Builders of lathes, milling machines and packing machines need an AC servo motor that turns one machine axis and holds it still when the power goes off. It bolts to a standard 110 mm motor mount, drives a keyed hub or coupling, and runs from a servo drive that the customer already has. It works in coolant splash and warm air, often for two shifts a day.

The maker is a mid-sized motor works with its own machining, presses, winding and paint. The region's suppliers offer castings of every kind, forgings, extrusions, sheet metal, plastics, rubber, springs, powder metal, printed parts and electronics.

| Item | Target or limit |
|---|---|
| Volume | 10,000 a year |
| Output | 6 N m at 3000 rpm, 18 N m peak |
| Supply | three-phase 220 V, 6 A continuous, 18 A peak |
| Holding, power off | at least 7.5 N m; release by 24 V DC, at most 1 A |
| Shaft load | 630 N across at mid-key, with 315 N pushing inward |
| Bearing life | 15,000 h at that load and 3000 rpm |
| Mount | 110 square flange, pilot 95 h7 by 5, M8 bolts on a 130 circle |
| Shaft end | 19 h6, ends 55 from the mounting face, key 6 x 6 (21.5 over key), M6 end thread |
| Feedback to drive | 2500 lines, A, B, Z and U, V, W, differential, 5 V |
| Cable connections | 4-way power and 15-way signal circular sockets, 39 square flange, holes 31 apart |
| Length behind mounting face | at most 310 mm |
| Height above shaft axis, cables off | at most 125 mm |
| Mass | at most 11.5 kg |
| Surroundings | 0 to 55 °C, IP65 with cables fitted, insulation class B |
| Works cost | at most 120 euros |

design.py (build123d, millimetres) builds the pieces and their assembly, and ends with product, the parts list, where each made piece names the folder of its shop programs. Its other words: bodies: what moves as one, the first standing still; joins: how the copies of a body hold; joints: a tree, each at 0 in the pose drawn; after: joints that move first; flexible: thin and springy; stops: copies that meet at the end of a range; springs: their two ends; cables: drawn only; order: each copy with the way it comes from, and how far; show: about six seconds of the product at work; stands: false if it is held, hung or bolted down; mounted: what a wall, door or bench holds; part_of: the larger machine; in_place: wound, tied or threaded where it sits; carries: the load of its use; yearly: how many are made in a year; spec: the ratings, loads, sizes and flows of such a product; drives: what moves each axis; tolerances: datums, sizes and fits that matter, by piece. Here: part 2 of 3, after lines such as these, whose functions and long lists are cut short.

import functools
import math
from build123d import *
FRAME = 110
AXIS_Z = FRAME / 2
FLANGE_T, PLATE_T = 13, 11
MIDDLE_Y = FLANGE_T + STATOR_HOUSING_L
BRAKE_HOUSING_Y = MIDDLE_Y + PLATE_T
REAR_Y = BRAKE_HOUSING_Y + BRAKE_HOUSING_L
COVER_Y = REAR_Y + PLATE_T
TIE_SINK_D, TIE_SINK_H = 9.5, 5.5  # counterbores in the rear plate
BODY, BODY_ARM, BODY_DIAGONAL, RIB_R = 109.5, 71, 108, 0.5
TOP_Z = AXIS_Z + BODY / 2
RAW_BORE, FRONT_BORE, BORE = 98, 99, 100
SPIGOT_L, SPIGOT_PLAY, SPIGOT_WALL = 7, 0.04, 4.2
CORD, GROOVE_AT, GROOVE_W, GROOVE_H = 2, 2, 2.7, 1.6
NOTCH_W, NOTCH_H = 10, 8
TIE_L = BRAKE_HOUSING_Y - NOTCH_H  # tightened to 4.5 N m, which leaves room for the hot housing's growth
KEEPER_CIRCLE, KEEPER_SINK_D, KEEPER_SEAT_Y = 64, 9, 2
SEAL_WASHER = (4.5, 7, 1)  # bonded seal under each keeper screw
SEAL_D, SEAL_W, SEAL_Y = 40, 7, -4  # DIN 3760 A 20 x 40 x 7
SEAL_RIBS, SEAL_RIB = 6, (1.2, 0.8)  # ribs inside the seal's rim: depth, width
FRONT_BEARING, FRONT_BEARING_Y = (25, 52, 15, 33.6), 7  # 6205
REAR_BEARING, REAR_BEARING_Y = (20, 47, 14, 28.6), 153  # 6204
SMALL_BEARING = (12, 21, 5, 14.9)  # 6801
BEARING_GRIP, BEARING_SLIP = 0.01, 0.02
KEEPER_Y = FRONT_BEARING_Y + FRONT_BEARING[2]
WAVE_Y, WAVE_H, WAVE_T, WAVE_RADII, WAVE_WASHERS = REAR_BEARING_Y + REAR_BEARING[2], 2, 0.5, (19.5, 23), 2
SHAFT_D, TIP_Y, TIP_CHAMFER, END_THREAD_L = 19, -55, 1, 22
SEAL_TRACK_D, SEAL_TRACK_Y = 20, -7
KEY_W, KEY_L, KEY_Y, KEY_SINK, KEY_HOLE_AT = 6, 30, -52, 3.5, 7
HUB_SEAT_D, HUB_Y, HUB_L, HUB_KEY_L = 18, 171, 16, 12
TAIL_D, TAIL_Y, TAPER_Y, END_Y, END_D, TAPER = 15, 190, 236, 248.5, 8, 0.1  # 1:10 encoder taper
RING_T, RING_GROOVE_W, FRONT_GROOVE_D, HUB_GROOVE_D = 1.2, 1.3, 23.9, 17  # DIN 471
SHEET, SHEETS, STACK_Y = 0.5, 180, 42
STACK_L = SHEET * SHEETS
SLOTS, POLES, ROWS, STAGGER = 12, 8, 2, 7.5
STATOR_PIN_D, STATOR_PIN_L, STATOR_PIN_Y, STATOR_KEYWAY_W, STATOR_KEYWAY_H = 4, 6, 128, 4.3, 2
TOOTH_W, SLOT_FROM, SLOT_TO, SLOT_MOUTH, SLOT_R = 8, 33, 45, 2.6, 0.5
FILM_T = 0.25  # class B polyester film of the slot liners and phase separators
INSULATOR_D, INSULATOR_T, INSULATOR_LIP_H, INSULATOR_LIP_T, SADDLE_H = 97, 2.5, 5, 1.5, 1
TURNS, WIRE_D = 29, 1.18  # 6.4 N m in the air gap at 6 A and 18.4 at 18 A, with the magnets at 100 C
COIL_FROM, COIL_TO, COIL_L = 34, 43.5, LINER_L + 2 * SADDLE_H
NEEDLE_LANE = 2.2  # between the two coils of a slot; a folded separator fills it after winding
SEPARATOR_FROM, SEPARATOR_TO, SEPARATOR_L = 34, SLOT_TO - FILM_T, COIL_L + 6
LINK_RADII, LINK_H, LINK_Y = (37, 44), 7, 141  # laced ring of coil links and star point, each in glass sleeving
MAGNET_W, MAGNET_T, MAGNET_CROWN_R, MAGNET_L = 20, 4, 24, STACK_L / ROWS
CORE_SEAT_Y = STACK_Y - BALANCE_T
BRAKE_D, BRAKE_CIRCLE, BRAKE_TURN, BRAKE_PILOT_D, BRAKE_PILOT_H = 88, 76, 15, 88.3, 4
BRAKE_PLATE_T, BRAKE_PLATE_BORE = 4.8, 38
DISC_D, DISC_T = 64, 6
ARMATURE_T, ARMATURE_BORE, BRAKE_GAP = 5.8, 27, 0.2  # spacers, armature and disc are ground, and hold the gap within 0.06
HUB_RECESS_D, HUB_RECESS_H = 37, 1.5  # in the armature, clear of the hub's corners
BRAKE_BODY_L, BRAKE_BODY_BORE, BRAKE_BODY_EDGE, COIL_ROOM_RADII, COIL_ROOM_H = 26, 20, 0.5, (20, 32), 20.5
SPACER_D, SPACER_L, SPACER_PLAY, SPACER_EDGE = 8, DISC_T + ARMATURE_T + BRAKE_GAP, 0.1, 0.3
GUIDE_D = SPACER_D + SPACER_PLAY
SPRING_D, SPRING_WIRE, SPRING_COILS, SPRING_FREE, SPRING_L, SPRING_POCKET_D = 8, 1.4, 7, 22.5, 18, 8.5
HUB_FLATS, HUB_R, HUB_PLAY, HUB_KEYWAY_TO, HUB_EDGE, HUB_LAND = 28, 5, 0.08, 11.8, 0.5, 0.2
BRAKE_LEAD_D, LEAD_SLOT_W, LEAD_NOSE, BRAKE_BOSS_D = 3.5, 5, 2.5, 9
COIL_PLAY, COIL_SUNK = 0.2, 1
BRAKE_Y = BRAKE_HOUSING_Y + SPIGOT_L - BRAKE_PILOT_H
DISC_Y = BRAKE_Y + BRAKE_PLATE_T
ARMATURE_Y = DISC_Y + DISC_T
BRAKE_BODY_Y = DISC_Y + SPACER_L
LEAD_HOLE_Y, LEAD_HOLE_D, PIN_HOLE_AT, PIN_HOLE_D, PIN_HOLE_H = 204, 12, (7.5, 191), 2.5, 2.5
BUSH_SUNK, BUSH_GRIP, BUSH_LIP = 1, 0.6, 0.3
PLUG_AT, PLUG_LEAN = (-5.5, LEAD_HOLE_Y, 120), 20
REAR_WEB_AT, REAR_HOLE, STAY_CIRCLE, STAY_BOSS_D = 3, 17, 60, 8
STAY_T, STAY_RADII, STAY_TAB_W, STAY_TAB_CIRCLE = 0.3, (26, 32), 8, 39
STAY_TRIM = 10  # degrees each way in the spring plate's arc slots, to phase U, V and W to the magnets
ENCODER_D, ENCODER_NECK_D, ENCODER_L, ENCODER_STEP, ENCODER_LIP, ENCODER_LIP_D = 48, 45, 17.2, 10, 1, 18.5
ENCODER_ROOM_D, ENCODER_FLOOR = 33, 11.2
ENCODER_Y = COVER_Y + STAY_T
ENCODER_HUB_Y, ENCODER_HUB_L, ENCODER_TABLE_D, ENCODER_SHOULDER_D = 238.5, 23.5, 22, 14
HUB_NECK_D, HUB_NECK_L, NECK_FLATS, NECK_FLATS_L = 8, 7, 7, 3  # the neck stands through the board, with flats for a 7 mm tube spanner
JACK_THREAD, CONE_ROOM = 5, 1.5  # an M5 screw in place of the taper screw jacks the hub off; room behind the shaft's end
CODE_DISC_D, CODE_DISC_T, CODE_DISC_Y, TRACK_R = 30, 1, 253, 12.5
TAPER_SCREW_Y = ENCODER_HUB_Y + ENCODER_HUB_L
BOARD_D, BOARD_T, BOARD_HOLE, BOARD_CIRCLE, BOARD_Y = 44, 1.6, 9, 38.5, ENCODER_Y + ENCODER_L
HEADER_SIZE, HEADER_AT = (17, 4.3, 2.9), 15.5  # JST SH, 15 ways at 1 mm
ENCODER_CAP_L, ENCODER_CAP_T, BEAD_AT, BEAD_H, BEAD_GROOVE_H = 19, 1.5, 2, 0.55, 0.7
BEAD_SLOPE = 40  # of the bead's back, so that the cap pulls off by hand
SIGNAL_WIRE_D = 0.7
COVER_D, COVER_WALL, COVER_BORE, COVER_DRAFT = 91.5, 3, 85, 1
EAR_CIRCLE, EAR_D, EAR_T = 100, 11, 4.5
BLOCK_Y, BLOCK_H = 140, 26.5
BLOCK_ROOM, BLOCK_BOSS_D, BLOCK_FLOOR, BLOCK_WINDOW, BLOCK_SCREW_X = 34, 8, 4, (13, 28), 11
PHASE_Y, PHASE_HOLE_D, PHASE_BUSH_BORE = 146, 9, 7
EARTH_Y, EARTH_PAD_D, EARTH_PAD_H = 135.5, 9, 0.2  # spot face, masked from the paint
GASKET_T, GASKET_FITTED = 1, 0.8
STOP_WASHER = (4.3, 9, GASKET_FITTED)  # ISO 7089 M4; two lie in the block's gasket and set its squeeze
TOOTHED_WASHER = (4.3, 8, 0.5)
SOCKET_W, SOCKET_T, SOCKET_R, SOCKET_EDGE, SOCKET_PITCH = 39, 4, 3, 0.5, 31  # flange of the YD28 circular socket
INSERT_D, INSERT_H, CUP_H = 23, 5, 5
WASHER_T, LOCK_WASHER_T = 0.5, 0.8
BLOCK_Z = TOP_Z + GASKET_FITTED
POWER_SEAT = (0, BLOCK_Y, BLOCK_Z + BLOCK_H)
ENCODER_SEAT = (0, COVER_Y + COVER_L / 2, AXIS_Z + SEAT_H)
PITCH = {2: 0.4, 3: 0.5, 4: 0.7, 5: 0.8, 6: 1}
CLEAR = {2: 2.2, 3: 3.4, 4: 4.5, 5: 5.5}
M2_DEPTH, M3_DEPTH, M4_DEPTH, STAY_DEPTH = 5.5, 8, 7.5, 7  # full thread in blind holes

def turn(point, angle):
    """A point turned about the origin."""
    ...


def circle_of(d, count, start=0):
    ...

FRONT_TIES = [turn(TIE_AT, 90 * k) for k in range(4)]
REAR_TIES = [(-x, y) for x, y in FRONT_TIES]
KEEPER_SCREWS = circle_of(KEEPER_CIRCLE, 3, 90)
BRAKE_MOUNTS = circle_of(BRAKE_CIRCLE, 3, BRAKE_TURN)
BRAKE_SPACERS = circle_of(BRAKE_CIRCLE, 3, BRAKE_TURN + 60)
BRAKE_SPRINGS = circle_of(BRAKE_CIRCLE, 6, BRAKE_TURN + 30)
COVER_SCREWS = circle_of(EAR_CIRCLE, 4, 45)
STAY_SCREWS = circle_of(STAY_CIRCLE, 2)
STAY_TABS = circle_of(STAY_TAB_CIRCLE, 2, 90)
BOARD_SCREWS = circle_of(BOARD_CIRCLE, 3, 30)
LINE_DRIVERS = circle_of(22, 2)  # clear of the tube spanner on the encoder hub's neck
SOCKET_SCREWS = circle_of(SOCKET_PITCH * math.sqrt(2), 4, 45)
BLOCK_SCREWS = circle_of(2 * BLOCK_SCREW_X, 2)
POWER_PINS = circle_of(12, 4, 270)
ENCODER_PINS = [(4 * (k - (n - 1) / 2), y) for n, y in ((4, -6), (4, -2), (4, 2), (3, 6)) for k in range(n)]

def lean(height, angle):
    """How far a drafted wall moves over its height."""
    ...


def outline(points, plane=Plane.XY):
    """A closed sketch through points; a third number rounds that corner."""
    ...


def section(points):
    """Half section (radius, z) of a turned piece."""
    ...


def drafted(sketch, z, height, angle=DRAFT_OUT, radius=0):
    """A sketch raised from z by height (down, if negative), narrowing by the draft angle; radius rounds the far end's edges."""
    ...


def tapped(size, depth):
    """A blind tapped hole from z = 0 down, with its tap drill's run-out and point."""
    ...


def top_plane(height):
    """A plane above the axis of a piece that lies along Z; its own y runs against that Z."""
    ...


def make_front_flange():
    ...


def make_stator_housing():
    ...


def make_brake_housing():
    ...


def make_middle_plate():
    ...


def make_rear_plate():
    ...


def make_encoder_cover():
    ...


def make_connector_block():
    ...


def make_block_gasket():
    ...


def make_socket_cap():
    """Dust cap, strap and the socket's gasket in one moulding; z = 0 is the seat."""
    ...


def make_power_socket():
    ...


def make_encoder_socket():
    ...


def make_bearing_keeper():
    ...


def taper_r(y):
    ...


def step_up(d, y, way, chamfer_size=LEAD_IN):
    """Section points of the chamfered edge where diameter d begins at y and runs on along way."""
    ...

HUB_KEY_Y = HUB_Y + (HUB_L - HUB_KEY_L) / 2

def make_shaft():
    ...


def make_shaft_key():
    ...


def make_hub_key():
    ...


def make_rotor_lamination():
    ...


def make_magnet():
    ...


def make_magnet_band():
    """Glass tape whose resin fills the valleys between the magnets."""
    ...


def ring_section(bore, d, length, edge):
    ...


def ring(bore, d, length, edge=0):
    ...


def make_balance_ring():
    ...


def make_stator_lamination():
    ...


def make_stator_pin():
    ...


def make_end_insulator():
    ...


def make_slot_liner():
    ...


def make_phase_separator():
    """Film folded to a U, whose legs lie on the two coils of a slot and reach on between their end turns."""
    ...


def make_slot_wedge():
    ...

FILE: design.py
def make_stator_winding():
    """Twelve tooth coils, and the laced ring of their links behind them; z = 0 is the front of the stack."""
    core, half = TOOTH_W + 2 * FILM_T, math.pi / SLOTS
    with BuildPart(mode=Mode.PRIVATE) as coil:
        for u in (COIL_FROM, COIL_TO):
            build = u * math.tan(half) - NEEDLE_LANE / 2 / math.cos(half) - core / 2
            with BuildSketch(Plane.YZ.offset(u)):
                RectangleRounded(core + 2 * build, COIL_L + 2 * build, build + SADDLE_H)
        loft()
        with BuildSketch(Plane.YZ):
            RectangleRounded(core, COIL_L, SADDLE_H)
        extrude(amount=BORE / 2, mode=Mode.SUBTRACT)
    with BuildPart() as winding:
        with Locations((0, 0, STACK_L / 2)):
            with PolarLocations(0, SLOTS):
                add(coil.part)
        a, b, z = *LINK_RADII, LINK_Y - STACK_Y
        revolve(section([(a, z, 2), (b, z, 2), (b, z + LINK_H, 2), (a, z + LINK_H, 2)]), Axis.Z)
    return winding.part


# ================================================================ brake
def make_brake_plate():
    with BuildPart() as plate:
        with BuildSketch():
            Circle(BRAKE_D / 2)
            Circle(BRAKE_PLATE_BORE / 2, mode=Mode.SUBTRACT)
        extrude(amount=BRAKE_PLATE_T)
        with Locations(*BRAKE_MOUNTS):
            Hole(CLEAR[4] / 2)
        with Locations(*BRAKE_SPACERS):
            Hole(4 / 2)
    return plate.part


def make_brake_armature():
    with BuildPart() as armature:
        with BuildSketch():
            Circle(BRAKE_D / 2)
            Circle(ARMATURE_BORE / 2, mode=Mode.SUBTRACT)
        extrude(amount=ARMATURE_T)
        Cylinder(HUB_RECESS_D / 2, HUB_RECESS_H, align=(Align.CENTER, Align.CENTER, Align.MIN), mode=Mode.SUBTRACT)
        # reamed holes that slide on the spacers, and set their places until the screws are tight
        with Locations(*BRAKE_SPACERS):
            Hole(GUIDE_D / 2)
    return armature.part


SPRING_POCKET_H = SPRING_L - BRAKE_GAP
LEAD_SLOT_FLOOR, COIL_Y = COIL_ROOM_RADII[1] - 0.5, BRAKE_BODY_Y + COIL_SUNK


def make_brake_body():
    a, b = COIL_ROOM_RADII
    with BuildPart() as body:
        revolve(section(ring_section(BRAKE_BODY_BORE, BRAKE_D, BRAKE_BODY_L, BRAKE_BODY_EDGE)), Axis.Z)
        revolve(section([(a, 0), (b, 0), (b, COIL_ROOM_H), (a, COIL_ROOM_H)]), Axis.Z, mode=Mode.SUBTRACT)
        with Locations(*BRAKE_SPRINGS):
            Hole(SPRING_POCKET_D / 2, SPRING_POCKET_H)
        with Locations(*BRAKE_SPACERS):
            Hole(CLEAR[4] / 2)
        # open slot: the coil's nose and lead slide down it, and the lead lies back in it while the housing goes on
        with Locations((0, LEAD_SLOT_FLOOR)):
            Box(LEAD_SLOT_W, BRAKE_D / 2, BRAKE_BODY_L, align=(Align.CENTER, Align.MIN, Align.MIN), mode=Mode.SUBTRACT)
    return body.part


def make_brake_coil():
    """Potted coil, with a nose where its lead leaves."""
    a, b = COIL_ROOM_RADII
    with BuildPart() as coil:
        add(ring(2 * (a + COIL_PLAY), 2 * (b - COIL_PLAY), COIL_ROOM_H - COIL_SUNK, 0.5))
        with Locations(top_plane(b) * Pos(0, COIL_Y - LEAD_HOLE_Y)):
            Cylinder(LEAD_SLOT_W / 2 - COIL_PLAY, 2 * LEAD_NOSE)
    return coil.part


def make_brake_spacer():
    with BuildPart() as spacer:
        Cylinder(SPACER_D / 2, SPACER_L, align=(Align.CENTER, Align.CENTER, Align.MIN))
        chamfer(spacer.edges().filter_by(GeomType.CIRCLE), SPACER_EDGE)
        Hole(CLEAR[4] / 2)
    return spacer.part


def make_brake_spring():
    return ring(SPRING_D - 2 * SPRING_WIRE, SPRING_D, SPRING_L)


def hub_square(play=0, radius=HUB_R):
    with BuildSketch() as sketch:
        RectangleRounded(HUB_FLATS + play, HUB_FLATS + play, radius + play / 2, rotation=45)
    return sketch.sketch


def hub_bore(d=HUB_SEAT_D):
    with BuildSketch() as sketch:
        Circle(d / 2)
        with Locations((HUB_KEYWAY_TO / 2, 0)):
            RectangleRounded(HUB_KEYWAY_TO, KEY_W + 0.04, 0.25)
    return sketch.sketch


def hub_blank(stock=0):
    """The hub's outside, with a lead-in for the disc at each end; a land spares the punches a feather edge."""
    with BuildPart() as blank:
        extrude(Pos(0, 0, HUB_EDGE) * hub_square(2 * stock), HUB_L - 2 * HUB_EDGE)
        add(drafted(hub_square(-2 * HUB_LAND), HUB_EDGE, -HUB_EDGE, 45))
        add(drafted(hub_square(-2 * HUB_LAND), HUB_L - HUB_EDGE, HUB_EDGE, 45))
    return blank.part


def make_brake_hub():
    with BuildPart() as hub:
        add(hub_blank())
        extrude(hub_bore(), HUB_L, mode=Mode.SUBTRACT)
    return hub.part


def make_friction_disc():
    """Only the flats of its square bear on the hub."""
    with BuildPart() as disc:
        with BuildSketch():
            Circle(DISC_D / 2)
            add(hub_square(HUB_PLAY, HUB_R - 1), mode=Mode.SUBTRACT)
        extrude(amount=DISC_T)
        chamfer([edge for face in disc.faces().filter_by(Plane.XY) for edge in face.inner_wires()[0].edges()], HUB_EDGE)
    return disc.part


def make_lead_bush():
    """Squeezed in its hole, which shuts it on the lead, it stands on the brake and has a lip under the housing's wall; z = 0 is the axis."""
    a, b = BRAKE_LEAD_D / 2, LEAD_HOLE_D / 2 + BUSH_GRIP
    foot, lip, top = BRAKE_D / 2, BORE / 2 - 0.6, BODY / 2 - BUSH_SUNK
    with BuildPart() as bush:
        revolve(section([(a, foot), (b - 1, foot), (b + BUSH_LIP, lip - 2), (b + BUSH_LIP, lip), (b, lip), (b, top - 0.7), (b - 0.7, top), (a, top)]), Axis.Z)
    return bush.part


def make_phase_bush():
    return ring(PHASE_BUSH_BORE, PHASE_HOLE_D + 0.3, BODY / 2 - BORE / 2, 0.3)


def make_brake_plug():
    """Three-pin M8 cable plug with a gland for its lead, standing on its wire end."""
    with BuildPart() as plug:
        revolve(section([(0, 0), (5, 0), (6, 1), (6, 32), (4, 32), (4, 39), (3, 39), (3, 33), (0, 33)]), Axis.Z)
        with Locations(*[(x, y, 33) for x, y in circle_of(3.4, 3)]):
            Cylinder(0.5, 5, align=(Align.CENTER, Align.CENTER, Align.MIN))
    return plug.part


# ================================================================ encoder
def stay_window():
    with BuildSketch() as sketch:
        Circle(STAY_RADII[0])
        with Locations(*[(x * 1.25, y * 1.25) for x, y in STAY_TABS]):
            SlotCenterToCenter(STAY_TAB_CIRCLE / 4, STAY_TAB_W, rotation=90, mode=Mode.SUBTRACT)
        fillet([v for v in sketch.vertices() if math.hypot(v.X, v.Y) > STAY_RADII[0] - 0.01 and abs(v.Y) > 1], 1.5)
    return sketch.sketch


def stay_arcs(width):
    """Two arc slots about the spring plate's screws."""
    with BuildSketch() as sketch:
        for middle in (0, 180):
            SlotArc(Edge.make_circle(STAY_CIRCLE / 2, start_angle=middle - STAY_TRIM, end_angle=middle + STAY_TRIM), width)
    return sketch.sketch


def stay_outline():
    with BuildSketch() as sketch:
        Circle(STAY_RADII[1])
        add(stay_arcs(STAY_BOSS_D))
        fillet([v for v in sketch.vertices() if abs(math.hypot(v.X, v.Y) - STAY_RADII[1]) < 0.01 and abs(v.Y) > 1], 3)
    return sketch.sketch


def make_encoder_spring_plate():
    with BuildPart() as plate:
        extrude(stay_outline(), STAY_T)
        extrude(stay_window(), STAY_T, mode=Mode.SUBTRACT)
        extrude(stay_arcs(CLEAR[3]), STAY_T, both=True, mode=Mode.SUBTRACT)
        with Locations(*STAY_TABS):
            Hole(CLEAR[3] / 2)
    return plate.part


BEAD_GROOVE = (ENCODER_STEP + BEAD_AT - 1, ENCODER_STEP + BEAD_AT + 1.2)
ENCODER_OUTSIDE = [*step_up(ENCODER_NECK_D, ENCODER_L, -1), (ENCODER_NECK_D / 2, ENCODER_STEP), *step_up(ENCODER_D, ENCODER_STEP, -1, 0.3), (ENCODER_D / 2, 0.3), (ENCODER_D / 2 - 0.3, 0)]
SMALL_SEAT_D = SMALL_BEARING[1] + BEARING_SLIP
ENCODER_INSIDE = [(ENCODER_ROOM_D / 2, ENCODER_L), (ENCODER_ROOM_D / 2, ENCODER_FLOOR), (SMALL_SEAT_D / 2 + 0.3, ENCODER_FLOOR), (SMALL_SEAT_D / 2, ENCODER_FLOOR - 0.3),
                  (SMALL_SEAT_D / 2, ENCODER_LIP), (ENCODER_LIP_D / 2, ENCODER_LIP), (ENCODER_LIP_D / 2, 0)]


def make_encoder_base():
    r, (a, b) = ENCODER_NECK_D / 2, BEAD_GROOVE
    with BuildPart() as base:
        revolve(section([*ENCODER_OUTSIDE, *reversed(ENCODER_INSIDE)]), Axis.Z)
        revolve(section([(r - BEAD_GROOVE_H, a), (r + 1, a), (r + 1, b), (r - BEAD_GROOVE_H, b)]), Axis.Z, mode=Mode.SUBTRACT)
        with Locations(*[(x, y, ENCODER_L) for x, y in BOARD_SCREWS]):
            add(tapped(2, M2_DEPTH), mode=Mode.SUBTRACT)
        with Locations(*[Pos(x, y) * Rot(180, 0, 0) for x, y in STAY_TABS]):
            add(tapped(3, STAY_DEPTH), mode=Mode.SUBTRACT)
    return base.part


SMALL_JOURNAL = SMALL_BEARING[0] - BEARING_SLIP  # both bearings are bonded in, so that no press distorts their thin rings
SMALL_BEARING_Y = ENCODER_Y + ENCODER_LIP
HUB_SHOULDER_AT = SMALL_BEARING_Y + 2 * SMALL_BEARING[2] - ENCODER_HUB_Y
HUB_TABLE_AT, HUB_CONE_L = CODE_DISC_Y - ENCODER_HUB_Y, END_Y + CONE_ROOM - ENCODER_HUB_Y
DISC_PILOT_D, HUB_NECK_AT = SMALL_BEARING[0] - 0.04, ENCODER_HUB_L - HUB_NECK_L
ENCODER_HUB_FRONT = [*step_up(SMALL_JOURNAL, 0, 1, 0.3), (SMALL_JOURNAL / 2, HUB_SHOULDER_AT), (ENCODER_SHOULDER_D / 2, HUB_SHOULDER_AT),
                     (ENCODER_SHOULDER_D / 2, HUB_SHOULDER_AT + 1), (ENCODER_TABLE_D / 2, HUB_SHOULDER_AT + 1), (ENCODER_TABLE_D / 2, HUB_TABLE_AT)]
ENCODER_HUB_REAR = [*step_up(HUB_NECK_D, ENCODER_HUB_L, -1, 0.3), (HUB_NECK_D / 2, HUB_NECK_AT), *step_up(DISC_PILOT_D, HUB_NECK_AT, -1, 0.3), (DISC_PILOT_D / 2, HUB_TABLE_AT)]
ENCODER_HUB_CONE = [(taper_r(ENCODER_HUB_Y), 0), (taper_r(END_Y + CONE_ROOM), HUB_CONE_L), (JACK_THREAD / 2, HUB_CONE_L)]


def make_encoder_hub():
    with BuildPart() as hub:
        revolve(section([*ENCODER_HUB_FRONT, *reversed(ENCODER_HUB_REAR), (JACK_THREAD / 2, ENCODER_HUB_L), *reversed(ENCODER_HUB_CONE)]), Axis.Z)
        with BuildSketch(Plane.XY.offset(ENCODER_HUB_L)):
            with GridLocations(0, NECK_FLATS + 1, 1, 2):
                Rectangle(HUB_NECK_D, 1)
        extrude(amount=-NECK_FLATS_L, mode=Mode.SUBTRACT)
    return hub.part


def make_code_disc():
    return ring(SMALL_BEARING[0], CODE_DISC_D, CODE_DISC_T, 0.15)


def make_encoder_board():
    with BuildPart() as board:
        with BuildSketch():
            Circle(BOARD_D / 2)
            Circle(BOARD_HOLE / 2, mode=Mode.SUBTRACT)
            with Locations(*BOARD_SCREWS):
                Circle(CLEAR[2] / 2, mode=Mode.SUBTRACT)
        extrude(amount=BOARD_T)
    return board.part


def make_read_chip():
    with BuildPart() as chip:
        Box(5, 5, 0.9, align=(Align.CENTER, Align.CENTER, Align.MAX))
    return chip.part


def make_line_driver():
    """SOIC-16, measured over its leads."""
    with BuildPart() as driver:
        Box(6, 9.9, 1.75, align=(Align.CENTER, Align.CENTER, Align.MIN))
    return driver.part


def make_board_header():
    """Side-entry header, open toward +Y."""
    w, depth, h = HEADER_SIZE
    with BuildPart() as header:
        Box(w, depth, h, align=(Align.CENTER, Align.CENTER, Align.MIN))
        with Locations((0, depth / 2, h / 2)):
            Box(w - 1, 6, h - 1, mode=Mode.SUBTRACT)
    return header.part


def make_board_plug():
    """Plug as it sits in the header, in the header's coordinates."""
    w, depth, h = HEADER_SIZE
    with BuildPart() as plug:
        with Locations((0, depth / 2, h / 2)):
            Box(w - 0.96, 3, h - 0.96, align=(Align.CENTER, Align.MAX, Align.CENTER))
            Box(w, 2, h - 0.4, align=(Align.CENTER, Align.MIN, Align.CENTER))
    return plug.part


CAP_Y, WIRES_Y = ENCODER_Y + ENCODER_STEP, BOARD_Y + BOARD_T + HEADER_SIZE[2] / 2
CAP_NOTCH_W, CAP_NOTCH_H = HEADER_SIZE[0] + 2, WIRES_Y + SIGNAL_WIRE_D / 2 - CAP_Y
CAP_INSIDE, GROMMET_GRIP = ENCODER_NECK_D / 2 + 0.2, 0.1


def cap_notch(grip=0):
    """The way out for the wires of the board's plug."""
    w = CAP_NOTCH_W / 2 + grip
    with BuildPart() as notch:
        extrude(outline([(-w - 0.7, 0), (w + 0.7, 0), (w, CAP_NOTCH_H + grip), (-w, CAP_NOTCH_H + grip)], Plane.XZ), ENCODER_D + 2, dir=(0, 1, 0))
    return notch.part


def make_encoder_cap():
    r, outer, roof, bead = CAP_INSIDE, CAP_INSIDE + ENCODER_CAP_T, ENCODER_CAP_L - ENCODER_CAP_T, ENCODER_NECK_D / 2 - BEAD_H
    crest = BEAD_AT + 0.5
    with BuildPart() as cap:
        # from the mouth over the snap bead to the roof, and down the outside
        revolve(section([(r + 0.1, 0), (r, BEAD_AT - 1.2), (bead + lean(0.4, 3), crest - 0.4), (bead, crest), (r, crest + lean(r - bead, 90 - BEAD_SLOPE)), (r - lean(roof, 1), roof, 0.8),
                         (0, roof), (0, ENCODER_CAP_L), (outer - lean(ENCODER_CAP_L, 1), ENCODER_CAP_L, 2), (outer, 0)]), Axis.Z)
        add(cap_notch(), mode=Mode.SUBTRACT)
    return cap.part


def make_encoder_grommet():
    """Shuts the cap's notch against the brake's dust; the row of wires is pinched in its top."""
    with BuildPart() as grommet:
        add(ring(ENCODER_NECK_D, 2 * (CAP_INSIDE + ENCODER_CAP_T), ENCODER_CAP_L))
        add(cap_notch(GROMMET_GRIP), mode=Mode.INTERSECT)
        with Locations((0, 0, CAP_NOTCH_H - SIGNAL_WIRE_D)):
            Box(HEADER_SIZE[0] - 2, ENCODER_D, ENCODER_CAP_T, align=(Align.CENTER, Align.MIN, Align.MIN), mode=Mode.SUBTRACT)
    return grommet.part


# ================================================================ standard parts
def bearing_inner(size):
    """Inner ring with its raceway."""
    bore, _, width, split_d = size
    with BuildPart() as part:
        add(ring(bore, split_d, width, 0.3))
        with Locations((0, 0, width / 2)):
            Torus(split_d / 2 + width / 8, width / 5 + 0.2, mode=Mode.SUBTRACT)
    return part.part


def bearing_outer(size):
    """Outer ring."""
    _, outside, width, split_d = size
    with BuildPart() as part:
        add(ring(split_d + 0.4, outside, width, 0.3))
        with Locations((0, 0, width / 2)):
            Torus(split_d / 2 + width / 8, width / 5 + 0.18)
    return part.part


def o_ring(bore):
    with BuildPart() as part:
        Torus((bore - GROOVE_H) / 2, CORD / 2)
    return part.part


def snap_ring(groove_d, back):
    """DIN 471 retaining ring with its two eyes."""
    r = groove_d / 2
    with BuildPart() as part:
        with BuildSketch():
            with Locations((-0.5, 0)):
                Circle(r + back - 0.5)
            with Locations((r + 2, -2.6), (r + 2, 2.6)):
                Circle(2.1)
                Circle(0.9, mode=Mode.SUBTRACT)
            Circle(r, mode=Mode.SUBTRACT)
            with Locations((r + 2, 0)):
                Rectangle(8, 1.4, mode=Mode.SUBTRACT)
        extrude(amount=RING_T)
    return part.part


def make_lock_washer():
    """DIN 127 B for M3, pressed flat."""
    with BuildPart() as washer:
        with BuildSketch():
            Circle(6.2 / 2)
            Circle(3.2 / 2, mode=Mode.SUBTRACT)
            with Locations((2.5, 0)):
                Rectangle(3, 0.4, mode=Mode.SUBTRACT)
        extrude(amount=LOCK_WASHER_T)
    return washer.part


def make_wave_washer():
    swing = (WAVE_H + 0.2 - WAVE_WASHERS * WAVE_T) / 2
    with BuildPart() as washer:
        edges = [Edge.make_spline([Vector(*turn((r, 0), a), swing * (1 + math.cos(math.radians(3 * a))) - 0.1) for a in range(0, 360, 10)], periodic=True) for r in WAVE_RADII]
        add(Solid.extrude(Face.make_surface_from_curves(*edges), (0, 0, WAVE_T)))
    return washer.part


def make_shaft_seal():
    """Lip seal, its open side outward."""
    a, b = SEAL_TRACK_D / 2 - 0.15, SEAL_D / 2 + 0.1
    with BuildPart() as seal:
        revolve(section([(b - 0.5, 0), (b, 0.5), (b, SEAL_W - 0.7), (b - 0.7, SEAL_W), (a + 0.6, SEAL_W), (a + 1.6, SEAL_W - 2), (a, 2.2), (a, 1.8), (a + 1, 1),
                         (a + 3.4, 1, 0.6), (a + 3.4, SEAL_W - 2, 0.8), (b - 2, SEAL_W - 2, 0.8), (b - 2, 0)]), Axis.Z)
        with BuildSketch(Plane.XY.offset(1)):
            with PolarLocations(b - 2, SEAL_RIBS):
                Rectangle(*SEAL_RIB)
        extrude(amount=SEAL_W - 2)
    return seal.part


def cap_screw(d, length):
    """ISO 4762."""
    head, key_size = {4: (7, 3), 5: (8.5, 4)}[d]
    with BuildPart() as screw:
        revolve(section([(0, -length), (d * 0.38, -length), (d / 2, d * 0.12 - length), (d / 2, 0), (head / 2, 0), (head / 2, d * 0.9), (head * 0.45, d), (0, d)]), Axis.Z)
        with BuildSketch(Plane.XY.offset(d)):
            RegularPolygon(key_size / 2, 6, major_radius=False)
        extrude(amount=-d * 0.55, mode=Mode.SUBTRACT)
    return screw.part


def pan_screw(d, length):
    """ISO 7045."""
    head, h = {2: (4, 1.6), 3: (5.6, 2.4), 4: (8, 3.1)}[d]
    with BuildPart() as screw:
        revolve(section([(0, -length), (d * 0.38, -length), (d / 2, d * 0.12 - length), (d / 2, 0), (head / 2, 0), (head / 2, h, h * 0.55), (0, h)]), Axis.Z)
        with BuildSketch(Plane.XY.offset(h)):
            Rectangle(d, d / 5)
            Rectangle(d / 5, d)
        extrude(amount=-h * 0.6, mode=Mode.SUBTRACT)
    return screw.part


LUG_T, LUG_H, LUG_REACH = 0.8, 8, 6


def make_earth_lug():
    """Ring terminal with its barrel bent up, on the side away from the phase leads."""
    with BuildPart() as lug:
        with BuildSketch():
            Circle(4)
            with Locations((0, -LUG_REACH / 2)):
                Rectangle(3, LUG_REACH)
            Circle(4.3 / 2, mode=Mode.SUBTRACT)
        extrude(amount=LUG_T)
        with Locations((0, -LUG_REACH, 0)):
            Cylinder(1.6, LUG_H, align=(Align.CENTER, Align.CENTER, Align.MIN))
    return lug.part


# ================================================================ placing
def at(y, angle=0):
    """On the shaft's axis at station y, turned about it."""
    return Plane(origin=(0, y, AXIS_Z), x_dir=(-1, 0, 0), z_dir=(0, 1, 0)).location * Rot(0, 0, angle)


def from_rear(y, points):
    return [at(y) * Pos(*p) for p in points]


def from_front(y, points):
    return [at(y) * Pos(*p) * Rot(180, 0, 0) for p in points]


def spot(y, point=(0, 0)):
    """Where a point of a piece on the axis lies in the product."""
    return [-point[0], y, AXIS_Z + point[1]]


KEY_ANGLE = 173
O_RING_AT = GROOVE_AT + GROOVE_W / 2
SEATS = [Pos(*POWER_SEAT), Pos(*ENCODER_SEAT)]
BLOCK_SEATS = [Pos(x, BLOCK_Y, BLOCK_Z + BLOCK_FLOOR) for x, _ in BLOCK_SCREWS]
LUG_Z = TOP_Z - EARTH_PAD_H + TOOTHED_WASHER[2]  # one toothed washer lies between the bare pad and the lug, one under the screw's head
EARTH_PAD, EARTH_SEAT = Pos(0, EARTH_Y, TOP_Z - EARTH_PAD_H), Pos(0, EARTH_Y, LUG_Z + LUG_T)
SLOT_ANGLES = [(k + 0.5) * 360 / SLOTS for k in range(SLOTS)]
PACK = SHEETS // ROWS
ROTOR_PLACES = [at(STACK_Y + k * SHEET) if k < PACK else at(STACK_Y + (k + 1) * SHEET, STAGGER) * Rot(180, 0, 0) for k in range(SHEETS)]

if __name__ == "__main__":
    stator_sheet, rotor_sheet, magnet = make_stator_lamination(), make_rotor_lamination(), make_magnet()
    liner, wedge, insulator, balance_ring = make_slot_liner(), make_slot_wedge(), make_end_insulator(), make_balance_ring()
    spring, spacer, socket_cap = make_brake_spring(), make_brake_spacer(), make_socket_cap()
    separator, wave_washer, line_driver = make_phase_separator(), make_wave_washer(), make_line_driver()
    body_o_ring, washer, lock_washer = o_ring(BORE), ring(3.2, 7, WASHER_T), make_lock_washer()
    seal_washer, stop_washer, toothed_washer = ring(*SEAL_WASHER), ring(*STOP_WASHER), ring(*TOOTHED_WASHER)
    small_inner, small_outer = bearing_inner(SMALL_BEARING), bearing_outer(SMALL_BEARING)
    m5x165, m5x70, m4x45, m4x25, m4x10 = (cap_screw(*size) for size in ((5, TIE_L), (5, 70), (4, 45), (4, 25), (4, 10)))
    m3x12, m3x6, m2x6 = (pan_screw(*size) for size in ((3, 12), (3, 6), (2, 6)))
    socket_top = GASKET_FITTED + SOCKET_T
    header_place = at(BOARD_Y + BOARD_T) * Pos(0, HEADER_AT)
    assembly = Compound(children=[
        at(0) * make_front_flange(),  # Front flange-1
        at(FLANGE_T) * make_stator_housing(),  # Stator housing-1
        at(MIDDLE_Y) * make_middle_plate(),  # Middle plate-1
        at(BRAKE_HOUSING_Y) * make_brake_housing(),  # Brake housing-1
        at(REAR_Y) * make_rear_plate(),  # Rear plate-1
        at(COVER_Y) * make_encoder_cover(),  # Encoder cover-1
        *[place * m5x165 for place in from_front(NOTCH_H, FRONT_TIES)],  # Tie screw
        *[place * m5x70 for place in from_rear(COVER_Y - TIE_SINK_H, REAR_TIES)],  # Rear screw
        *[place * m4x10 for place in from_rear(COVER_Y + EAR_T, COVER_SCREWS)],  # Cover screw
        at(FLANGE_T + O_RING_AT) * o_ring(FRONT_BORE),  # Flange O-ring-1
        *[at(y) * body_o_ring for y in (MIDDLE_Y - O_RING_AT, BRAKE_HOUSING_Y + O_RING_AT, REAR_Y - O_RING_AT)],  # Body O-ring
        at(COVER_Y + O_RING_AT) * o_ring(COVER_BORE),  # Cover O-ring-1
        at(SEAL_Y) * make_shaft_seal(),  # Shaft seal-1
        at(KEEPER_Y) * make_bearing_keeper(),  # Bearing keeper-1
        *[place * seal_washer for place in from_front(KEEPER_SEAT_Y, KEEPER_SCREWS)],  # Keeper seal washer
        *[place * m4x25 for place in from_front(KEEPER_SEAT_Y - SEAL_WASHER[2], KEEPER_SCREWS)],  # Keeper screw, thread lock
        at(FRONT_BEARING_Y) * bearing_outer(FRONT_BEARING),  # Front bearing outer-1
        at(FRONT_BEARING_Y) * bearing_inner(FRONT_BEARING),  # Front bearing inner-1
        at(REAR_BEARING_Y) * bearing_outer(REAR_BEARING),  # Rear bearing outer-1
        at(REAR_BEARING_Y) * bearing_inner(REAR_BEARING),  # Rear bearing inner-1
        *[at(WAVE_Y + k * WAVE_T) * wave_washer for k in range(WAVE_WASHERS)],  # Wave washer
        at(0, KEY_ANGLE) * make_shaft(),  # Shaft-1

        at(KEY_Y, KEY_ANGLE) * Pos(SHAFT_D / 2 - KEY_SINK, 0) * make_shaft_key(),  # Shaft key-1
        at(FRONT_BEARING_Y - RING_T) * snap_ring(FRONT_GROOVE_D, 3),  # Bearing snap ring-1
        *[at(y) * balance_ring for y in (CORE_SEAT_Y, STACK_Y + STACK_L)],  # Balance ring
        *[place * rotor_sheet for place in ROTOR_PLACES],  # Rotor lamination
        *[at(STACK_Y + row * MAGNET_L, row * STAGGER + k * 360 / POLES) * magnet for row in range(ROWS) for k in range(POLES)],  # Rotor magnet
        at(STACK_Y) * make_magnet_band(),  # Rotor band-1
        *[at(STACK_Y + k * SHEET) * stator_sheet for k in range(SHEETS)],  # Stator lamination
        Pos(0, STATOR_PIN_Y, TOP_Z - STATOR_PIN_L) * make_stator_pin(),  # Stator pin-1
        at(STACK_Y) * Rot(180, 0, 0) * insulator,  # End insulator-1
        at(STACK_Y + STACK_L) * insulator,  # End insulator-2
        *[at(STACK_Y - INSULATOR_T, a) * liner for a in SLOT_ANGLES],  # Slot liner
        *[at(STACK_Y + STACK_L / 2, a) * Pos(SLOT_FROM + FILM_T, 0) * Rot(0, 90, 0) * wedge for a in SLOT_ANGLES],  # Slot wedge
        *[at(STACK_Y + (STACK_L - SEPARATOR_L) / 2, a) * separator for a in SLOT_ANGLES],  # Phase separator
        at(STACK_Y) * make_stator_winding(),  # Stator winding-1
        at(HUB_KEY_Y, KEY_ANGLE) * Pos(HUB_SEAT_D / 2 - KEY_SINK, 0) * make_hub_key(),  # Hub key-1
        at(HUB_Y, KEY_ANGLE) * make_brake_hub(),  # Brake hub-1
        at(HUB_Y + HUB_L) * snap_ring(HUB_GROOVE_D, 2.4),  # Hub snap ring-1
        at(BRAKE_Y) * make_brake_plate(),  # Brake plate-1
        at(DISC_Y, KEY_ANGLE) * make_friction_disc(),  # Friction disc-1
        at(ARMATURE_Y) * make_brake_armature(),  # Brake armature-1
        at(BRAKE_BODY_Y) * make_brake_body(),  # Brake body-1
        at(COIL_Y) * make_brake_coil(),  # Brake coil-1
        *[place * spring for place in from_rear(ARMATURE_Y + ARMATURE_T, BRAKE_SPRINGS)],  # Brake spring
        *[place * spacer for place in from_rear(DISC_Y, BRAKE_SPACERS)],  # Brake spacer
        *[place * m4x45 for place in from_rear(BRAKE_BODY_Y + BRAKE_BODY_L, BRAKE_SPACERS)],  # Brake screw, thread lock
        *[place * m4x10 for place in from_rear(DISC_Y, BRAKE_MOUNTS)],  # Brake mounting screw, thread lock
        Pos(0, LEAD_HOLE_Y, AXIS_Z) * make_lead_bush(),  # Lead grommet-1
        Pos(*PLUG_AT) * Rot(0, -PLUG_LEAN, 0) * make_brake_plug(),  # Brake plug-1
        at(COVER_Y) * make_encoder_spring_plate(),  # Encoder spring plate-1
        *[place * m3x6 for place in from_front(COVER_Y, STAY_TABS) + from_rear(ENCODER_Y, STAY_SCREWS)],  # Spring plate screw, thread lock
        at(ENCODER_Y) * make_encoder_base(),  # Encoder base-1
        *[at(SMALL_BEARING_Y + k * SMALL_BEARING[2]) * small_outer for k in range(2)],  # Encoder bearing outer
        *[at(SMALL_BEARING_Y + k * SMALL_BEARING[2]) * small_inner for k in range(2)],  # Encoder bearing inner
        at(ENCODER_HUB_Y) * make_encoder_hub(),  # Encoder hub-1
        at(CODE_DISC_Y) * make_code_disc(),  # Encoder disc-1
        at(TAPER_SCREW_Y) * m4x25,  # Taper screw, thread lock-1
        at(BOARD_Y) * make_encoder_board(),  # Encoder board-1
        at(BOARD_Y) * Pos(0, -TRACK_R) * make_read_chip(),  # Encoder read chip-1
        *[place * line_driver for place in from_rear(BOARD_Y + BOARD_T, LINE_DRIVERS)],  # Line driver
        header_place * make_board_header(),  # Board header-1
        header_place * make_board_plug(),  # Board plug-1
        *[place * m2x6 for place in from_rear(BOARD_Y + BOARD_T, BOARD_SCREWS)],  # Board screw, thread lock
        at(CAP_Y) * make_encoder_cap(),  # Encoder cap-1
        at(CAP_Y) * make_encoder_grommet(),  # Encoder grommet-1
        Pos(0, PHASE_Y, AXIS_Z + BORE / 2) * make_phase_bush(),  # Phase grommet-1
        Pos(0, BLOCK_Y, TOP_Z + (GASKET_FITTED - GASKET_T) / 2) * make_block_gasket(),  # Block gasket-1
        *[Pos(x, BLOCK_Y, TOP_Z) * stop_washer for x, _ in BLOCK_SCREWS],  # Gasket stop washer
        Pos(0, BLOCK_Y, BLOCK_Z) * make_connector_block(),  # Connector block-1
        Pos(0, EARTH_Y, LUG_Z) * make_earth_lug(),  # Earth lug-1
        *[place * toothed_washer for place in [*BLOCK_SEATS, EARTH_SEAT, EARTH_PAD]],  # Toothed washer
        *[place * Pos(0, 0, TOOTHED_WASHER[2]) * m4x10 for place in BLOCK_SEATS],  # Block screw
        EARTH_SEAT * Pos(0, 0, TOOTHED_WASHER[2]) * cap_screw(4, 6),  # Earth screw-1
        SEATS[0] * Pos(0, 0, GASKET_FITTED) * make_power_socket(),  # Power socket-1
        SEATS[1] * Pos(0, 0, GASKET_FITTED) * make_encoder_socket(),  # Encoder socket-1
        *[seat * socket_cap for seat in SEATS],  # Socket cap
        *[seat * Pos(x, y, socket_top) * washer for seat in SEATS for x, y in SOCKET_SCREWS],  # Socket washer
        *[seat * Pos(x, y, socket_top + WASHER_T) * lock_washer for seat in SEATS for x, y in SOCKET_SCREWS],  # Socket lock washer
        *[seat * Pos(x, y, socket_top + WASHER_T + LOCK_WASHER_T) * m3x12 for seat in SEATS for x, y in SOCKET_SCREWS],  # Socket screw
    ])


# ================================================================ product
def copies(name, count):
    return [f"{name}-{k + 1}" for k in range(count)]


def made(folder, material, finish):
    return {"folder": folder, "material": material, "finish": finish}


def bought(name, material, finish, grams, **more):
    return {"bought": name, "material": material, "finish": finish, "grams": grams, **more}


def put(names, way, travel):
    return {"put": [names] if isinstance(names, str) else names, "from": way, "travel": travel}


def socket_steps(socket_copy, k):
    """Socket k with its cap, and its four screws with their washers."""
    washers, lock_washers, screws = (copies(name, 8)[4 * k:4 * k + 4] for name in ("Socket washer", "Socket lock washer", "Socket screw"))
    return [put(socket_copy, UP, 14), {"put": [f"Socket cap-{k + 1}"], "in_place": "opened"}, put(washers, UP, 3), put(lock_washers, UP, 3), put(screws, UP, 14)]


def fit(d, z, size, **more):
    """Tolerance of a round feature of diameter d, at z along the piece's axis."""
    return {"at": [0, -d / 2, z], "size": size, **more}


def level(r, z, within=0.05):
    """Tolerance of a face at z, which passes through radius r."""
    return {"at": [0, -r, z], "place": within}


def held(datums, *features):
    return {"general": "ISO 2768-mK", "datums": [[0, -r, z] for r, z in datums], "features": list(features)}


FRONT, REAR, UP, DOWN = [0, -1, 0], [0, 1, 0], [0, 0, 1], [0, 0, -1]
KEY_SIDE = [-math.cos(math.radians(KEY_ANGLE)), 0, math.sin(math.radians(KEY_ANGLE))]
STATOR_SHEETS, ROTOR_SHEETS, MAGNETS = copies("Stator lamination", SHEETS), copies("Rotor lamination", SHEETS), copies("Rotor magnet", ROWS * POLES)
LINERS, WEDGES, SEPARATORS = copies("Slot liner", SLOTS), copies("Slot wedge", SLOTS), copies("Phase separator", SLOTS)
ROTOR_PACKS = [ROTOR_SHEETS[:PACK], ROTOR_SHEETS[PACK:]]
CUP_Z = GASKET_FITTED - INSERT_H - CUP_H  # tips of the solder cups, from the seat
TWIST_Z, SLACK_Z, SLACK_R, LOOP_YS = BLOCK_Z + 7, BLOCK_Z + 14, 6.5, (270, 275)  # where the leads' slack lies in the block and in the cover
RIM_R, SPIGOT_D = FRAME / 2 - 1, BORE - SPIGOT_PLAY  # a radius on the joint faces; the plates' spigots
GAUGE_Y = (TAPER_Y + END_Y) / 2  # where both cones of the encoder's taper are gauged
PLUG_TOP = HEADER_AT + HEADER_SIZE[1] / 2 + 2


def lead(d, colour, *points):
    return {"d": d, "finish": colour + " plastic", "through": [["frame", list(p), list(way)] for p, way in points]}


def phase_lead(pin, colour):
    """From a solder cup, twisted with the other two leads so that the socket can be lifted, through the housing to the winding's link ring."""
    (mid_x, mid_y), (x, y), (lay_x, lay_y) = turn((0.5 * pin[0], 0.5 * pin[1]), 30), turn((0.35 * pin[0], 0.35 * pin[1]), 120), turn(pin, 150)
    return lead(2, colour, ((pin[0], BLOCK_Y + pin[1], POWER_SEAT[2] + CUP_Z), DOWN), ((mid_x, PHASE_Y - 2 + mid_y, TWIST_Z), (lay_x, lay_y + 5, -9)),
                ((x, PHASE_Y + y, TOP_Z - 1), DOWN), ((x, PHASE_Y + y, AXIS_Z + BORE / 2), DOWN), ((x, PHASE_Y - 0.5 + y, AXIS_Z + LINK_RADII[1] - 0.3), DOWN))


def earth_lead(pin):
    """From its solder cup in a loop of slack across the front of the block, so that it is the last to come taut, into the lug."""
    cup_y, lug_y, r = BLOCK_Y + pin[1], EARTH_Y - LUG_REACH, SLACK_R
    return lead(2, "green", ((0, cup_y, POWER_SEAT[2] + CUP_Z), DOWN), ((0, cup_y, SLACK_Z), DOWN), ((r, cup_y - 1, SLACK_Z - r), (1, -0.2, 0)), ((2 * r, cup_y - 3, SLACK_Z), (0, -0.2, 1)),
                ((r, lug_y, SLACK_Z + r), (-1, 0, 0)), ((0, lug_y, SLACK_Z), DOWN), ((0, lug_y, LUG_Z + LUG_H), DOWN))


def encoder_wire(k, colour):
    """From way k of the board's plug to its solder cup, in a loop behind the encoder that lets the cover come off before the plug is pulled."""
    x, (cup_x, cup_y) = k - 7, sorted(ENCODER_PINS)[k]
    plug_y, top = WIRES_Y, AXIS_Z + PLUG_TOP
    down_y, up_y, over, low = *LOOP_YS, AXIS_Z + ENCODER_D / 2 + 1, AXIS_Z - 10
    return lead(SIGNAL_WIRE_D, colour, ((x, plug_y, top), UP), ((x, plug_y, over), UP), ((x, (plug_y + down_y) / 2, over + (down_y - plug_y) / 2), REAR), ((x, down_y, over), DOWN),
                ((x, down_y, low), DOWN), ((x, (down_y + up_y) / 2, low - (up_y - down_y) / 2), REAR), ((x, up_y, low), UP), ((x, up_y, over), UP),
                ((cup_x, ENCODER_SEAT[1] + cup_y, ENCODER_SEAT[2] + CUP_Z), UP))


# Supplies come from the drive in its cabinet, which also holds the mains fuses, the overload trip and the stop circuit:
#   three phases, 220 V, 6 A lasting and 18 A peak: power socket 2 U, 3 V, 4 W -> 1 mm2 leads -> winding, joined in star
#   protective earth: power socket 1 -> 1 mm2 lead -> ring lug under its own screw, on a bare pad of the stator housing
#   brake, 24 V DC 0.6 A from the drive's brake output: plug 1 and 3 -> two-core lead -> brake coil
#   encoder, 5 V 0.2 A: encoder socket 2 and 3 -> board plug -> fuse; 1 screen; 4 to 15 are A, B, Z, U, V, W as RS-422 pairs to the drive
CABLES = [
    *[phase_lead(pin, colour) for pin, colour in zip(POWER_PINS[1:], ("red", "white", "blue"))],
    earth_lead(POWER_PINS[0]),
    lead(BRAKE_LEAD_D, "black", ((0, LEAD_HOLE_Y, AXIS_Z + COIL_ROOM_RADII[1] + LEAD_NOSE), UP), ((0, LEAD_HOLE_Y, TOP_Z - BUSH_SUNK), UP),
         (PLUG_AT, (-math.sin(math.radians(PLUG_LEAN)), 0, math.cos(math.radians(PLUG_LEAN))))),
    *[encoder_wire(k, colour) for k, colour in enumerate(["grey", "red", "black"] + ["blue", "green", "yellow", "brown", "orange", "white"] * 2)],
]

product = {
    "name": "AC servo motor, 110 mm flange, 6 N m, with brake",
    "yearly": 10000,
    "pieces": {
        "Front flange": {**made("front_flange", "aluminium A380", "aluminium"), "inside": "black paint"},  # black all over but for its machined faces
        "Stator housing": made("stator_housing", "aluminium 6063-T6", "black paint"),
        "Middle plate": made("middle_plate", "aluminium A380", "black paint"),
        "Brake housing": made("brake_housing", "aluminium 6063-T6", "black paint"),
        "Rear plate": made("rear_plate", "aluminium A380", "black paint"),
        "Encoder cover": made("encoder_cover", "aluminium A380", "black paint"),
        "Connector block": made("connector_block", "aluminium A380", "black paint"),
        "Block gasket": made("block_gasket", "rubber NBR", "black rubber"),
        "Socket cap": made("socket_cap", "rubber NBR", "black rubber"),
        "Bearing keeper": made("bearing_keeper", "mild steel S235", "zinc steel"),
        "Shaft": made("shaft", "steel C45", "steel"),
        "Balance ring": made("balance_ring", "aluminium 6061-T6", "aluminium"),
        "Rotor lamination": made("rotor_lamination", "electrical steel M400-50A", "steel"),
        "Stator lamination": made("stator_lamination", "electrical steel M400-50A", "steel"),
        "End insulator": made("end_insulator", "PBT-GF30 V0", "white plastic"),
        "Slot liner": {**made("slot_liner", "PET", "white plastic"), "flexible": True},  # creased film, which springs out against the slot's walls
        "Slot wedge": made("slot_wedge", "PET", "white plastic"),
        "Phase separator": {**made("phase_separator", "PET", "white plastic"), "flexible": True},  # folded film, which springs out against both coils
        "Brake hub": made("brake_hub", "sintered steel", "steel"),
        "Brake plate": made("brake_plate", "mild steel S235", "zinc steel"),
        "Brake armature": made("brake_armature", "mild steel S235", "zinc steel"),
        "Brake body": made("brake_body", "mild steel S235", "zinc steel"),
        "Brake spacer": made("brake_spacer", "free-cutting steel 11SMnPb30", "zinc steel"),
        "Brake spring": made("brake_spring", "spring steel", "steel"),
        "Encoder spring plate": {**made("encoder_spring_plate", "stainless spring steel 301", "stainless steel"), "flexible": True},  # a torque stay: flat at rest, it bends as the shaft grows
        "Encoder base": made("encoder_base", "aluminium 6061-T6", "aluminium"),
        "Encoder hub": made("encoder_hub", "brass C360", "brass"),
        "Encoder board": made("encoder_board", "FR4", "green plastic"),
        "Encoder cap": made("encoder_cap", "PA6", "black plastic"),
        "Encoder grommet": made("encoder_grommet", "rubber NBR", "black rubber"),
        "Stator winding": bought(f"enamelled copper wire {WIRE_D} mm, wound as a three-phase 220 V 6 A motor stator, {SLOTS} coils of {TURNS} turns", "copper", "copper", 850),
        "Rotor magnet": bought("NdFeB N38SH rotor magnet 45 x 20 x 4", "NdFeB", "nickel", 22),
        "Rotor band": bought("resin glass banding tape 0.2 x 20", "glass fibre", "#c8b878 plastic", 20),
        "Brake coil": bought("potted brake coil 24 V DC 14 W, for a holding brake of 9 N m", "copper", "copper", 205),
        "Friction disc": bought("friction disc 64 x 6, ground within 0.02, square bore 28.08 within 0.02, 9 N m", "friction lining", "#5a4a3a plastic", 29),
        "Encoder disc": bought("reflective glass code disc 30 x 12, 2500 lines, index and 8-pole commutation tracks", "glass", "chrome", 1.5),
        "Encoder read chip": bought("reflective optical encoder chip, A B Z U V W, 5 V, QFN-32", "epoxy", "black plastic", 0.1),
        "Line driver": bought("quad RS-422 line driver 26C31, 5 V, SOIC-16, for up to 125 C", "epoxy", "black plastic", 0.15),
        "Board header": bought("JST SH header SM15B-SRSS-TB", "PA6", "white plastic", 0.3),
        "Board plug": bought("JST SH plug SHR-15V-S", "PA6", "white plastic", 0.2),
        "Power socket": bought("flanged circular socket YD28, 4 pins, 500 V 25 A", "zinc", "black paint", 62),
        "Encoder socket": bought("flanged circular socket YD28, 15 pins, 5 A", "zinc", "black paint", 60),
        "Brake plug": bought("circular cable plug M8, 3 pins, 60 V 3 A, screw clamps, gland for a 3.5 lead, IP65 and IP67 when mated", "PA6", "black plastic", 7),
        "Lead grommet": bought("rubber strain-relief grommet for a 12 hole and a 3.5 lead", "rubber NBR", "black rubber", 1.4),
        "Phase grommet": bought("rubber grommet sleeve 9 x 7", "rubber NBR", "black rubber", 0.2),
        "Earth lug": bought("ring terminal M4, 1.5 mm2", "copper", "tin", 0.8),
        "Shaft seal": bought("shaft seal DIN 3760 A 20 x 40 x 7", "rubber NBR", "black rubber", 9),
        "Shaft key": bought("parallel key DIN 6885 6 x 6 x 30 with jacking hole", "steel C45", "steel", 7.7),
        "Hub key": bought("parallel key DIN 6885 A 6 x 6 x 12", "steel C45", "steel", 3),
        "Bearing snap ring": bought("retaining ring DIN 471 25 x 1.2", "spring steel", "blackened steel", 1.9, flexible=True),
        "Hub snap ring": bought("retaining ring DIN 471 18 x 1.2", "spring steel", "blackened steel", 1.1, flexible=True),
        "Wave washer": bought("wave spring washer 46 x 39 x 0.5 for bearing 6204, three waves, free height 3.3", "spring steel", "blackened steel", 1.8, flexible=True),
        "Front bearing outer": {"bought": "BEARING 6205"},
        "Front bearing inner": {"bought": "BEARING 6205"},
        "Rear bearing outer": {"bought": "BEARING 6204"},
        "Rear bearing inner": {"bought": "BEARING 6204"},
        "Encoder bearing outer": {"bought": "BEARING 6801"},
        "Encoder bearing inner": {"bought": "BEARING 6801"},
        "Flange O-ring": {"bought": "ORING 95x2"},
        "Body O-ring": {"bought": "ORING 96x2"},
        "Cover O-ring": {"bought": "ORING 81x2"},
        "Tie screw": bought("socket head tie screw M5 x 165, class 10.9", "alloy steel 42CrMo4", "blackened steel", 27,
                            threads=[{"male": True, "d": 5, "pitch": PITCH[5], "from": [0, 0, 22 - TIE_L], "to": [0, 0, -TIE_L]}]),
        "Rear screw": {"bought": "ISO4762 M5x70", "finish": "blackened steel"},
        "Cover screw": {"bought": "ISO4762 M4x10", "finish": "blackened steel"},
        "Keeper screw, thread lock": {"bought": "ISO4762 M4x25", "finish": "blackened steel"},
        "Brake screw, thread lock": {"bought": "ISO4762 M4x45"},
        "Brake mounting screw, thread lock": {"bought": "ISO4762 M4x10"},
        "Taper screw, thread lock": {"bought": "ISO4762 M4x25"},
        "Block screw": {"bought": "ISO4762 M4x10"},
        "Earth screw": {"bought": "ISO4762 M4x6"},
        "Spring plate screw, thread lock": {"bought": "ISO7045 M3x6"},
        "Board screw, thread lock": {"bought": "ISO7045 M2x6"},
        "Socket screw": {"bought": "ISO7045 M3x12", "finish": "nickel"},
        "Stator pin": bought("slotted spring pin ISO 8752 4 x 6", "spring steel", "blackened steel", 0.4),
        "Keeper seal washer": bought("bonded seal washer M4, 4.5 x 7 x 1, with NBR lip", "mild steel S235", "blackened steel", 0.2),
        "Gasket stop washer": {"bought": "ISO7089 M4"},
        "Toothed washer": bought("serrated lock washer DIN 6798 A M4", "spring steel", "zinc steel", 0.1),
        "Socket washer": {"bought": "ISO7089 M3", "finish": "nickel"},
        "Socket lock washer": bought("split lock washer DIN 127 B M3", "spring steel", "nickel", 0.1),
    },
    "bodies": {  # the friction disc also slides a tenth along its hub when the brake opens, and the socket caps pull off on their straps
        "frame": ["Front flange-1"],
        "rotor": ["Shaft-1", "Shaft key-1", "Front bearing inner-1", "Rear bearing inner-1", "Bearing snap ring-1", *copies("Balance ring", 2), *ROTOR_SHEETS, *MAGNETS,
                  "Rotor band-1", "Hub key-1", "Brake hub-1", "Hub snap ring-1", "Friction disc-1", "Encoder hub-1", *copies("Encoder bearing inner", 2), "Encoder disc-1", "Taper screw, thread lock-1"],
        "armature": ["Brake armature-1"],
    },
    "joins": [
        *[[a, b, "weld"] for a, b in zip(STATOR_SHEETS, STATOR_SHEETS[1:])],  # four laser seams in the notches
        *[[sheet, "Stator housing-1", "press"] for sheet in STATOR_SHEETS],  # the welded stack is shrunk in as one
        # glue in the stator is the varnish that soaks it all, and tie is the wire wound round the teeth
        ["End insulator-1", STATOR_SHEETS[0], "glue"], ["End insulator-2", STATOR_SHEETS[-1], "glue"],
        *[[liner, "End insulator-1", "glue"] for liner in LINERS],
        *[[wedge, liner, "glue"] for wedge, liner in zip(WEDGES, LINERS)],
        *[[separator, "Stator winding-1", "glue"] for separator in SEPARATORS],
        ["Stator winding-1", "End insulator-1", "tie"], ["Stator winding-1", "End insulator-2", "tie"],
        *[[a, b, "weld"] for pack in ROTOR_PACKS for a, b in zip(pack, pack[1:])],  # laser seams along four pips, made on the stacking rods
        *[[name, "Shaft-1", "press"] for name in ROTOR_SHEETS + copies("Balance ring", 2)],  # shrunk on hot
        *[[name, "Shaft-1", "press"] for name in ("Front bearing inner-1", "Rear bearing inner-1", "Shaft key-1", "Hub key-1")],
        *[[magnet, ROTOR_PACKS[k // POLES][0], "glue"] for k, magnet in enumerate(MAGNETS)],  # each is bonded to every sheet of its row
        *[["Rotor band-1", magnet, "glue"] for magnet in MAGNETS],
        ["Shaft seal-1", "Front flange-1", "press"],
        ["Brake coil-1", "Brake body-1", "glue"],  # potted in
        ["Stator pin-1", "Stator housing-1", "press"], ["Lead grommet-1", "Brake housing-1", "press"], ["Phase grommet-1", "Stator housing-1", "press"],
        *[[name, "Encoder base-1", "glue"] for name in copies("Encoder bearing outer", 2)],
        *[[name, "Encoder hub-1", "glue"] for name in copies("Encoder bearing inner", 2)],
        ["Encoder disc-1", "Encoder hub-1", "glue"],
        ["Encoder read chip-1", "Encoder board-1", "solder"], ["Board header-1", "Encoder board-1", "solder"],
        *[[name, "Encoder board-1", "solder"] for name in copies("Line driver", 2)],
        ["Board plug-1", "Board header-1", "press"],
        ["Encoder cap-1", "Encoder base-1", "snap"], ["Encoder grommet-1", "Encoder base-1", "glue"],
    ],
    "joints": [
        {"name": "shaft", "type": "hinge", "on": "frame", "moves": "rotor", "at": spot(FRONT_BEARING_Y), "axis": FRONT, "after": {"brake release": BRAKE_GAP}},
        {"name": "brake release", "type": "slide", "on": "frame", "moves": "armature", "at": spot(ARMATURE_Y), "axis": REAR, "range": [0, BRAKE_GAP]},  # pulled by the brake coil
    ],
    "stops": [
        {"joint": "brake release", "at": 0, "between": ["Brake armature-1", "Friction disc-1"]},
        {"joint": "brake release", "at": BRAKE_GAP, "between": ["Brake armature-1", "Brake body-1"]},
    ],
    "springs": [{"copy": f"Brake spring-{k + 1}", "from": ["armature", spot(ARMATURE_Y + ARMATURE_T, p)], "to": ["frame", spot(BRAKE_BODY_Y + SPRING_POCKET_H, p)]}
                for k, p in enumerate(BRAKE_SPRINGS)],
    "drives": [{"joint": "shaft", "by": ["Stator winding-1", "Rotor band-1"], "rated": 6, "peak": 18, "speed": 3000 * 6, "brake": True}],
    "cables": CABLES,
    "order": [
        {"group": "stator", "steps": [
            {"put": STATOR_SHEETS[:1]}, *[put(sheet, REAR, 1) for sheet in STATOR_SHEETS[1:]],
            put("End insulator-1", FRONT, 10), put("End insulator-2", REAR, 10), put(LINERS, REAR, 101),
            {"put": ["Stator winding-1"], "in_place": "wound"},
            *[put(separator, [x, 0, -z], 15) for separator, a in zip(SEPARATORS, SLOT_ANGLES) for x, z in [turn((1, 0), a)]], put(WEDGES, FRONT, 110)]},
        *[{"group": name, "steps": [{"put": pack[:1]}, *[put(sheet, REAR, 1) for sheet in pack[1:]]]} for name, pack in zip(("front pack", "rear pack"), ROTOR_PACKS)],
        {"group": "flange", "steps": [{"put": ["Front flange-1"]}, put("Flange O-ring-1", REAR, 12)]},
        {"group": "rotor", "steps": [
            {"put": ["Shaft-1"]}, put("Balance ring-1", REAR, 215), put("@front pack", REAR, 210), put("@rear pack", REAR, 165), put("Balance ring-2", REAR, 120),
            *[put(magnet, [-x, 0, z], 10) for k, magnet in enumerate(MAGNETS) for x, z in [turn((1, 0), k // POLES * STAGGER + k * 360 / POLES)]],
            {"put": ["Rotor band-1"], "in_place": "wound"},
            put("Bearing keeper-1", FRONT, 85), put(["Front bearing inner-1", "Front bearing outer-1"], FRONT, 80), put("Bearing snap ring-1", FRONT, 65),
            put(["Rear bearing inner-1", "Rear bearing outer-1"], REAR, 100),
            put("@flange", FRONT, 80), put(copies("Keeper seal washer", 3), FRONT, 10), put(copies("Keeper screw, thread lock", 3), FRONT, 35)]},
        {"group": "middle", "steps": [{"put": ["Middle plate-1"]}, put("Body O-ring-1", FRONT, 12), put("Body O-ring-2", REAR, 12), put("Wave washer-2", FRONT, 22), put("Wave washer-1", FRONT, 22)]},
        # grease keeps the springs in their pockets
        {"group": "magnet", "steps": [{"put": ["Brake body-1"]}, put("Brake coil-1", FRONT, 24), put(copies("Brake spring", 6), FRONT, 20)]},
        {"group": "rear", "steps": [{"put": ["Rear plate-1"]}, put("Body O-ring-3", FRONT, 12), put("Cover O-ring-1", REAR, 12)]},
        {"group": "board", "steps": [{"put": ["Encoder board-1"]}, put("Encoder read chip-1", FRONT, 5), put("Board header-1", REAR, 5), put(copies("Line driver", 2), REAR, 5)]},
        {"group": "encoder", "steps": [
            {"put": ["Encoder base-1"]}, *[put([f"Encoder bearing inner-{k}", f"Encoder bearing outer-{k}"], REAR, 20) for k in (1, 2)],
            put("Encoder hub-1", REAR, 20), put("Encoder disc-1", REAR, 12), put("@board", REAR, 10), put(copies("Board screw, thread lock", 3), REAR, 8),
            put("Encoder spring plate-1", FRONT, 5), put(["Spring plate screw, thread lock-1", "Spring plate screw, thread lock-2"], FRONT, 8)]},
        # the encoder socket comes as a tested harness, whose plug drops through the cover's window
        # each cap's gasket is pulled over its socket first, and the cap is pushed on last
        {"group": "cover", "steps": [{"put": ["Encoder cover-1"]}, *socket_steps("Encoder socket-1", 1)]},
        # the stack's keyway finds the pin while the hot bore is still loose; the phase leads go out through their grommet before the rotor goes in
        {"put": ["Stator housing-1"]}, put("Stator pin-1", UP, 10), put("@stator", REAR, 135), put("Phase grommet-1", UP, 8),
        put("@rotor", FRONT, 240), put("@middle", REAR, 100), put(copies("Tie screw", 4), FRONT, 180),
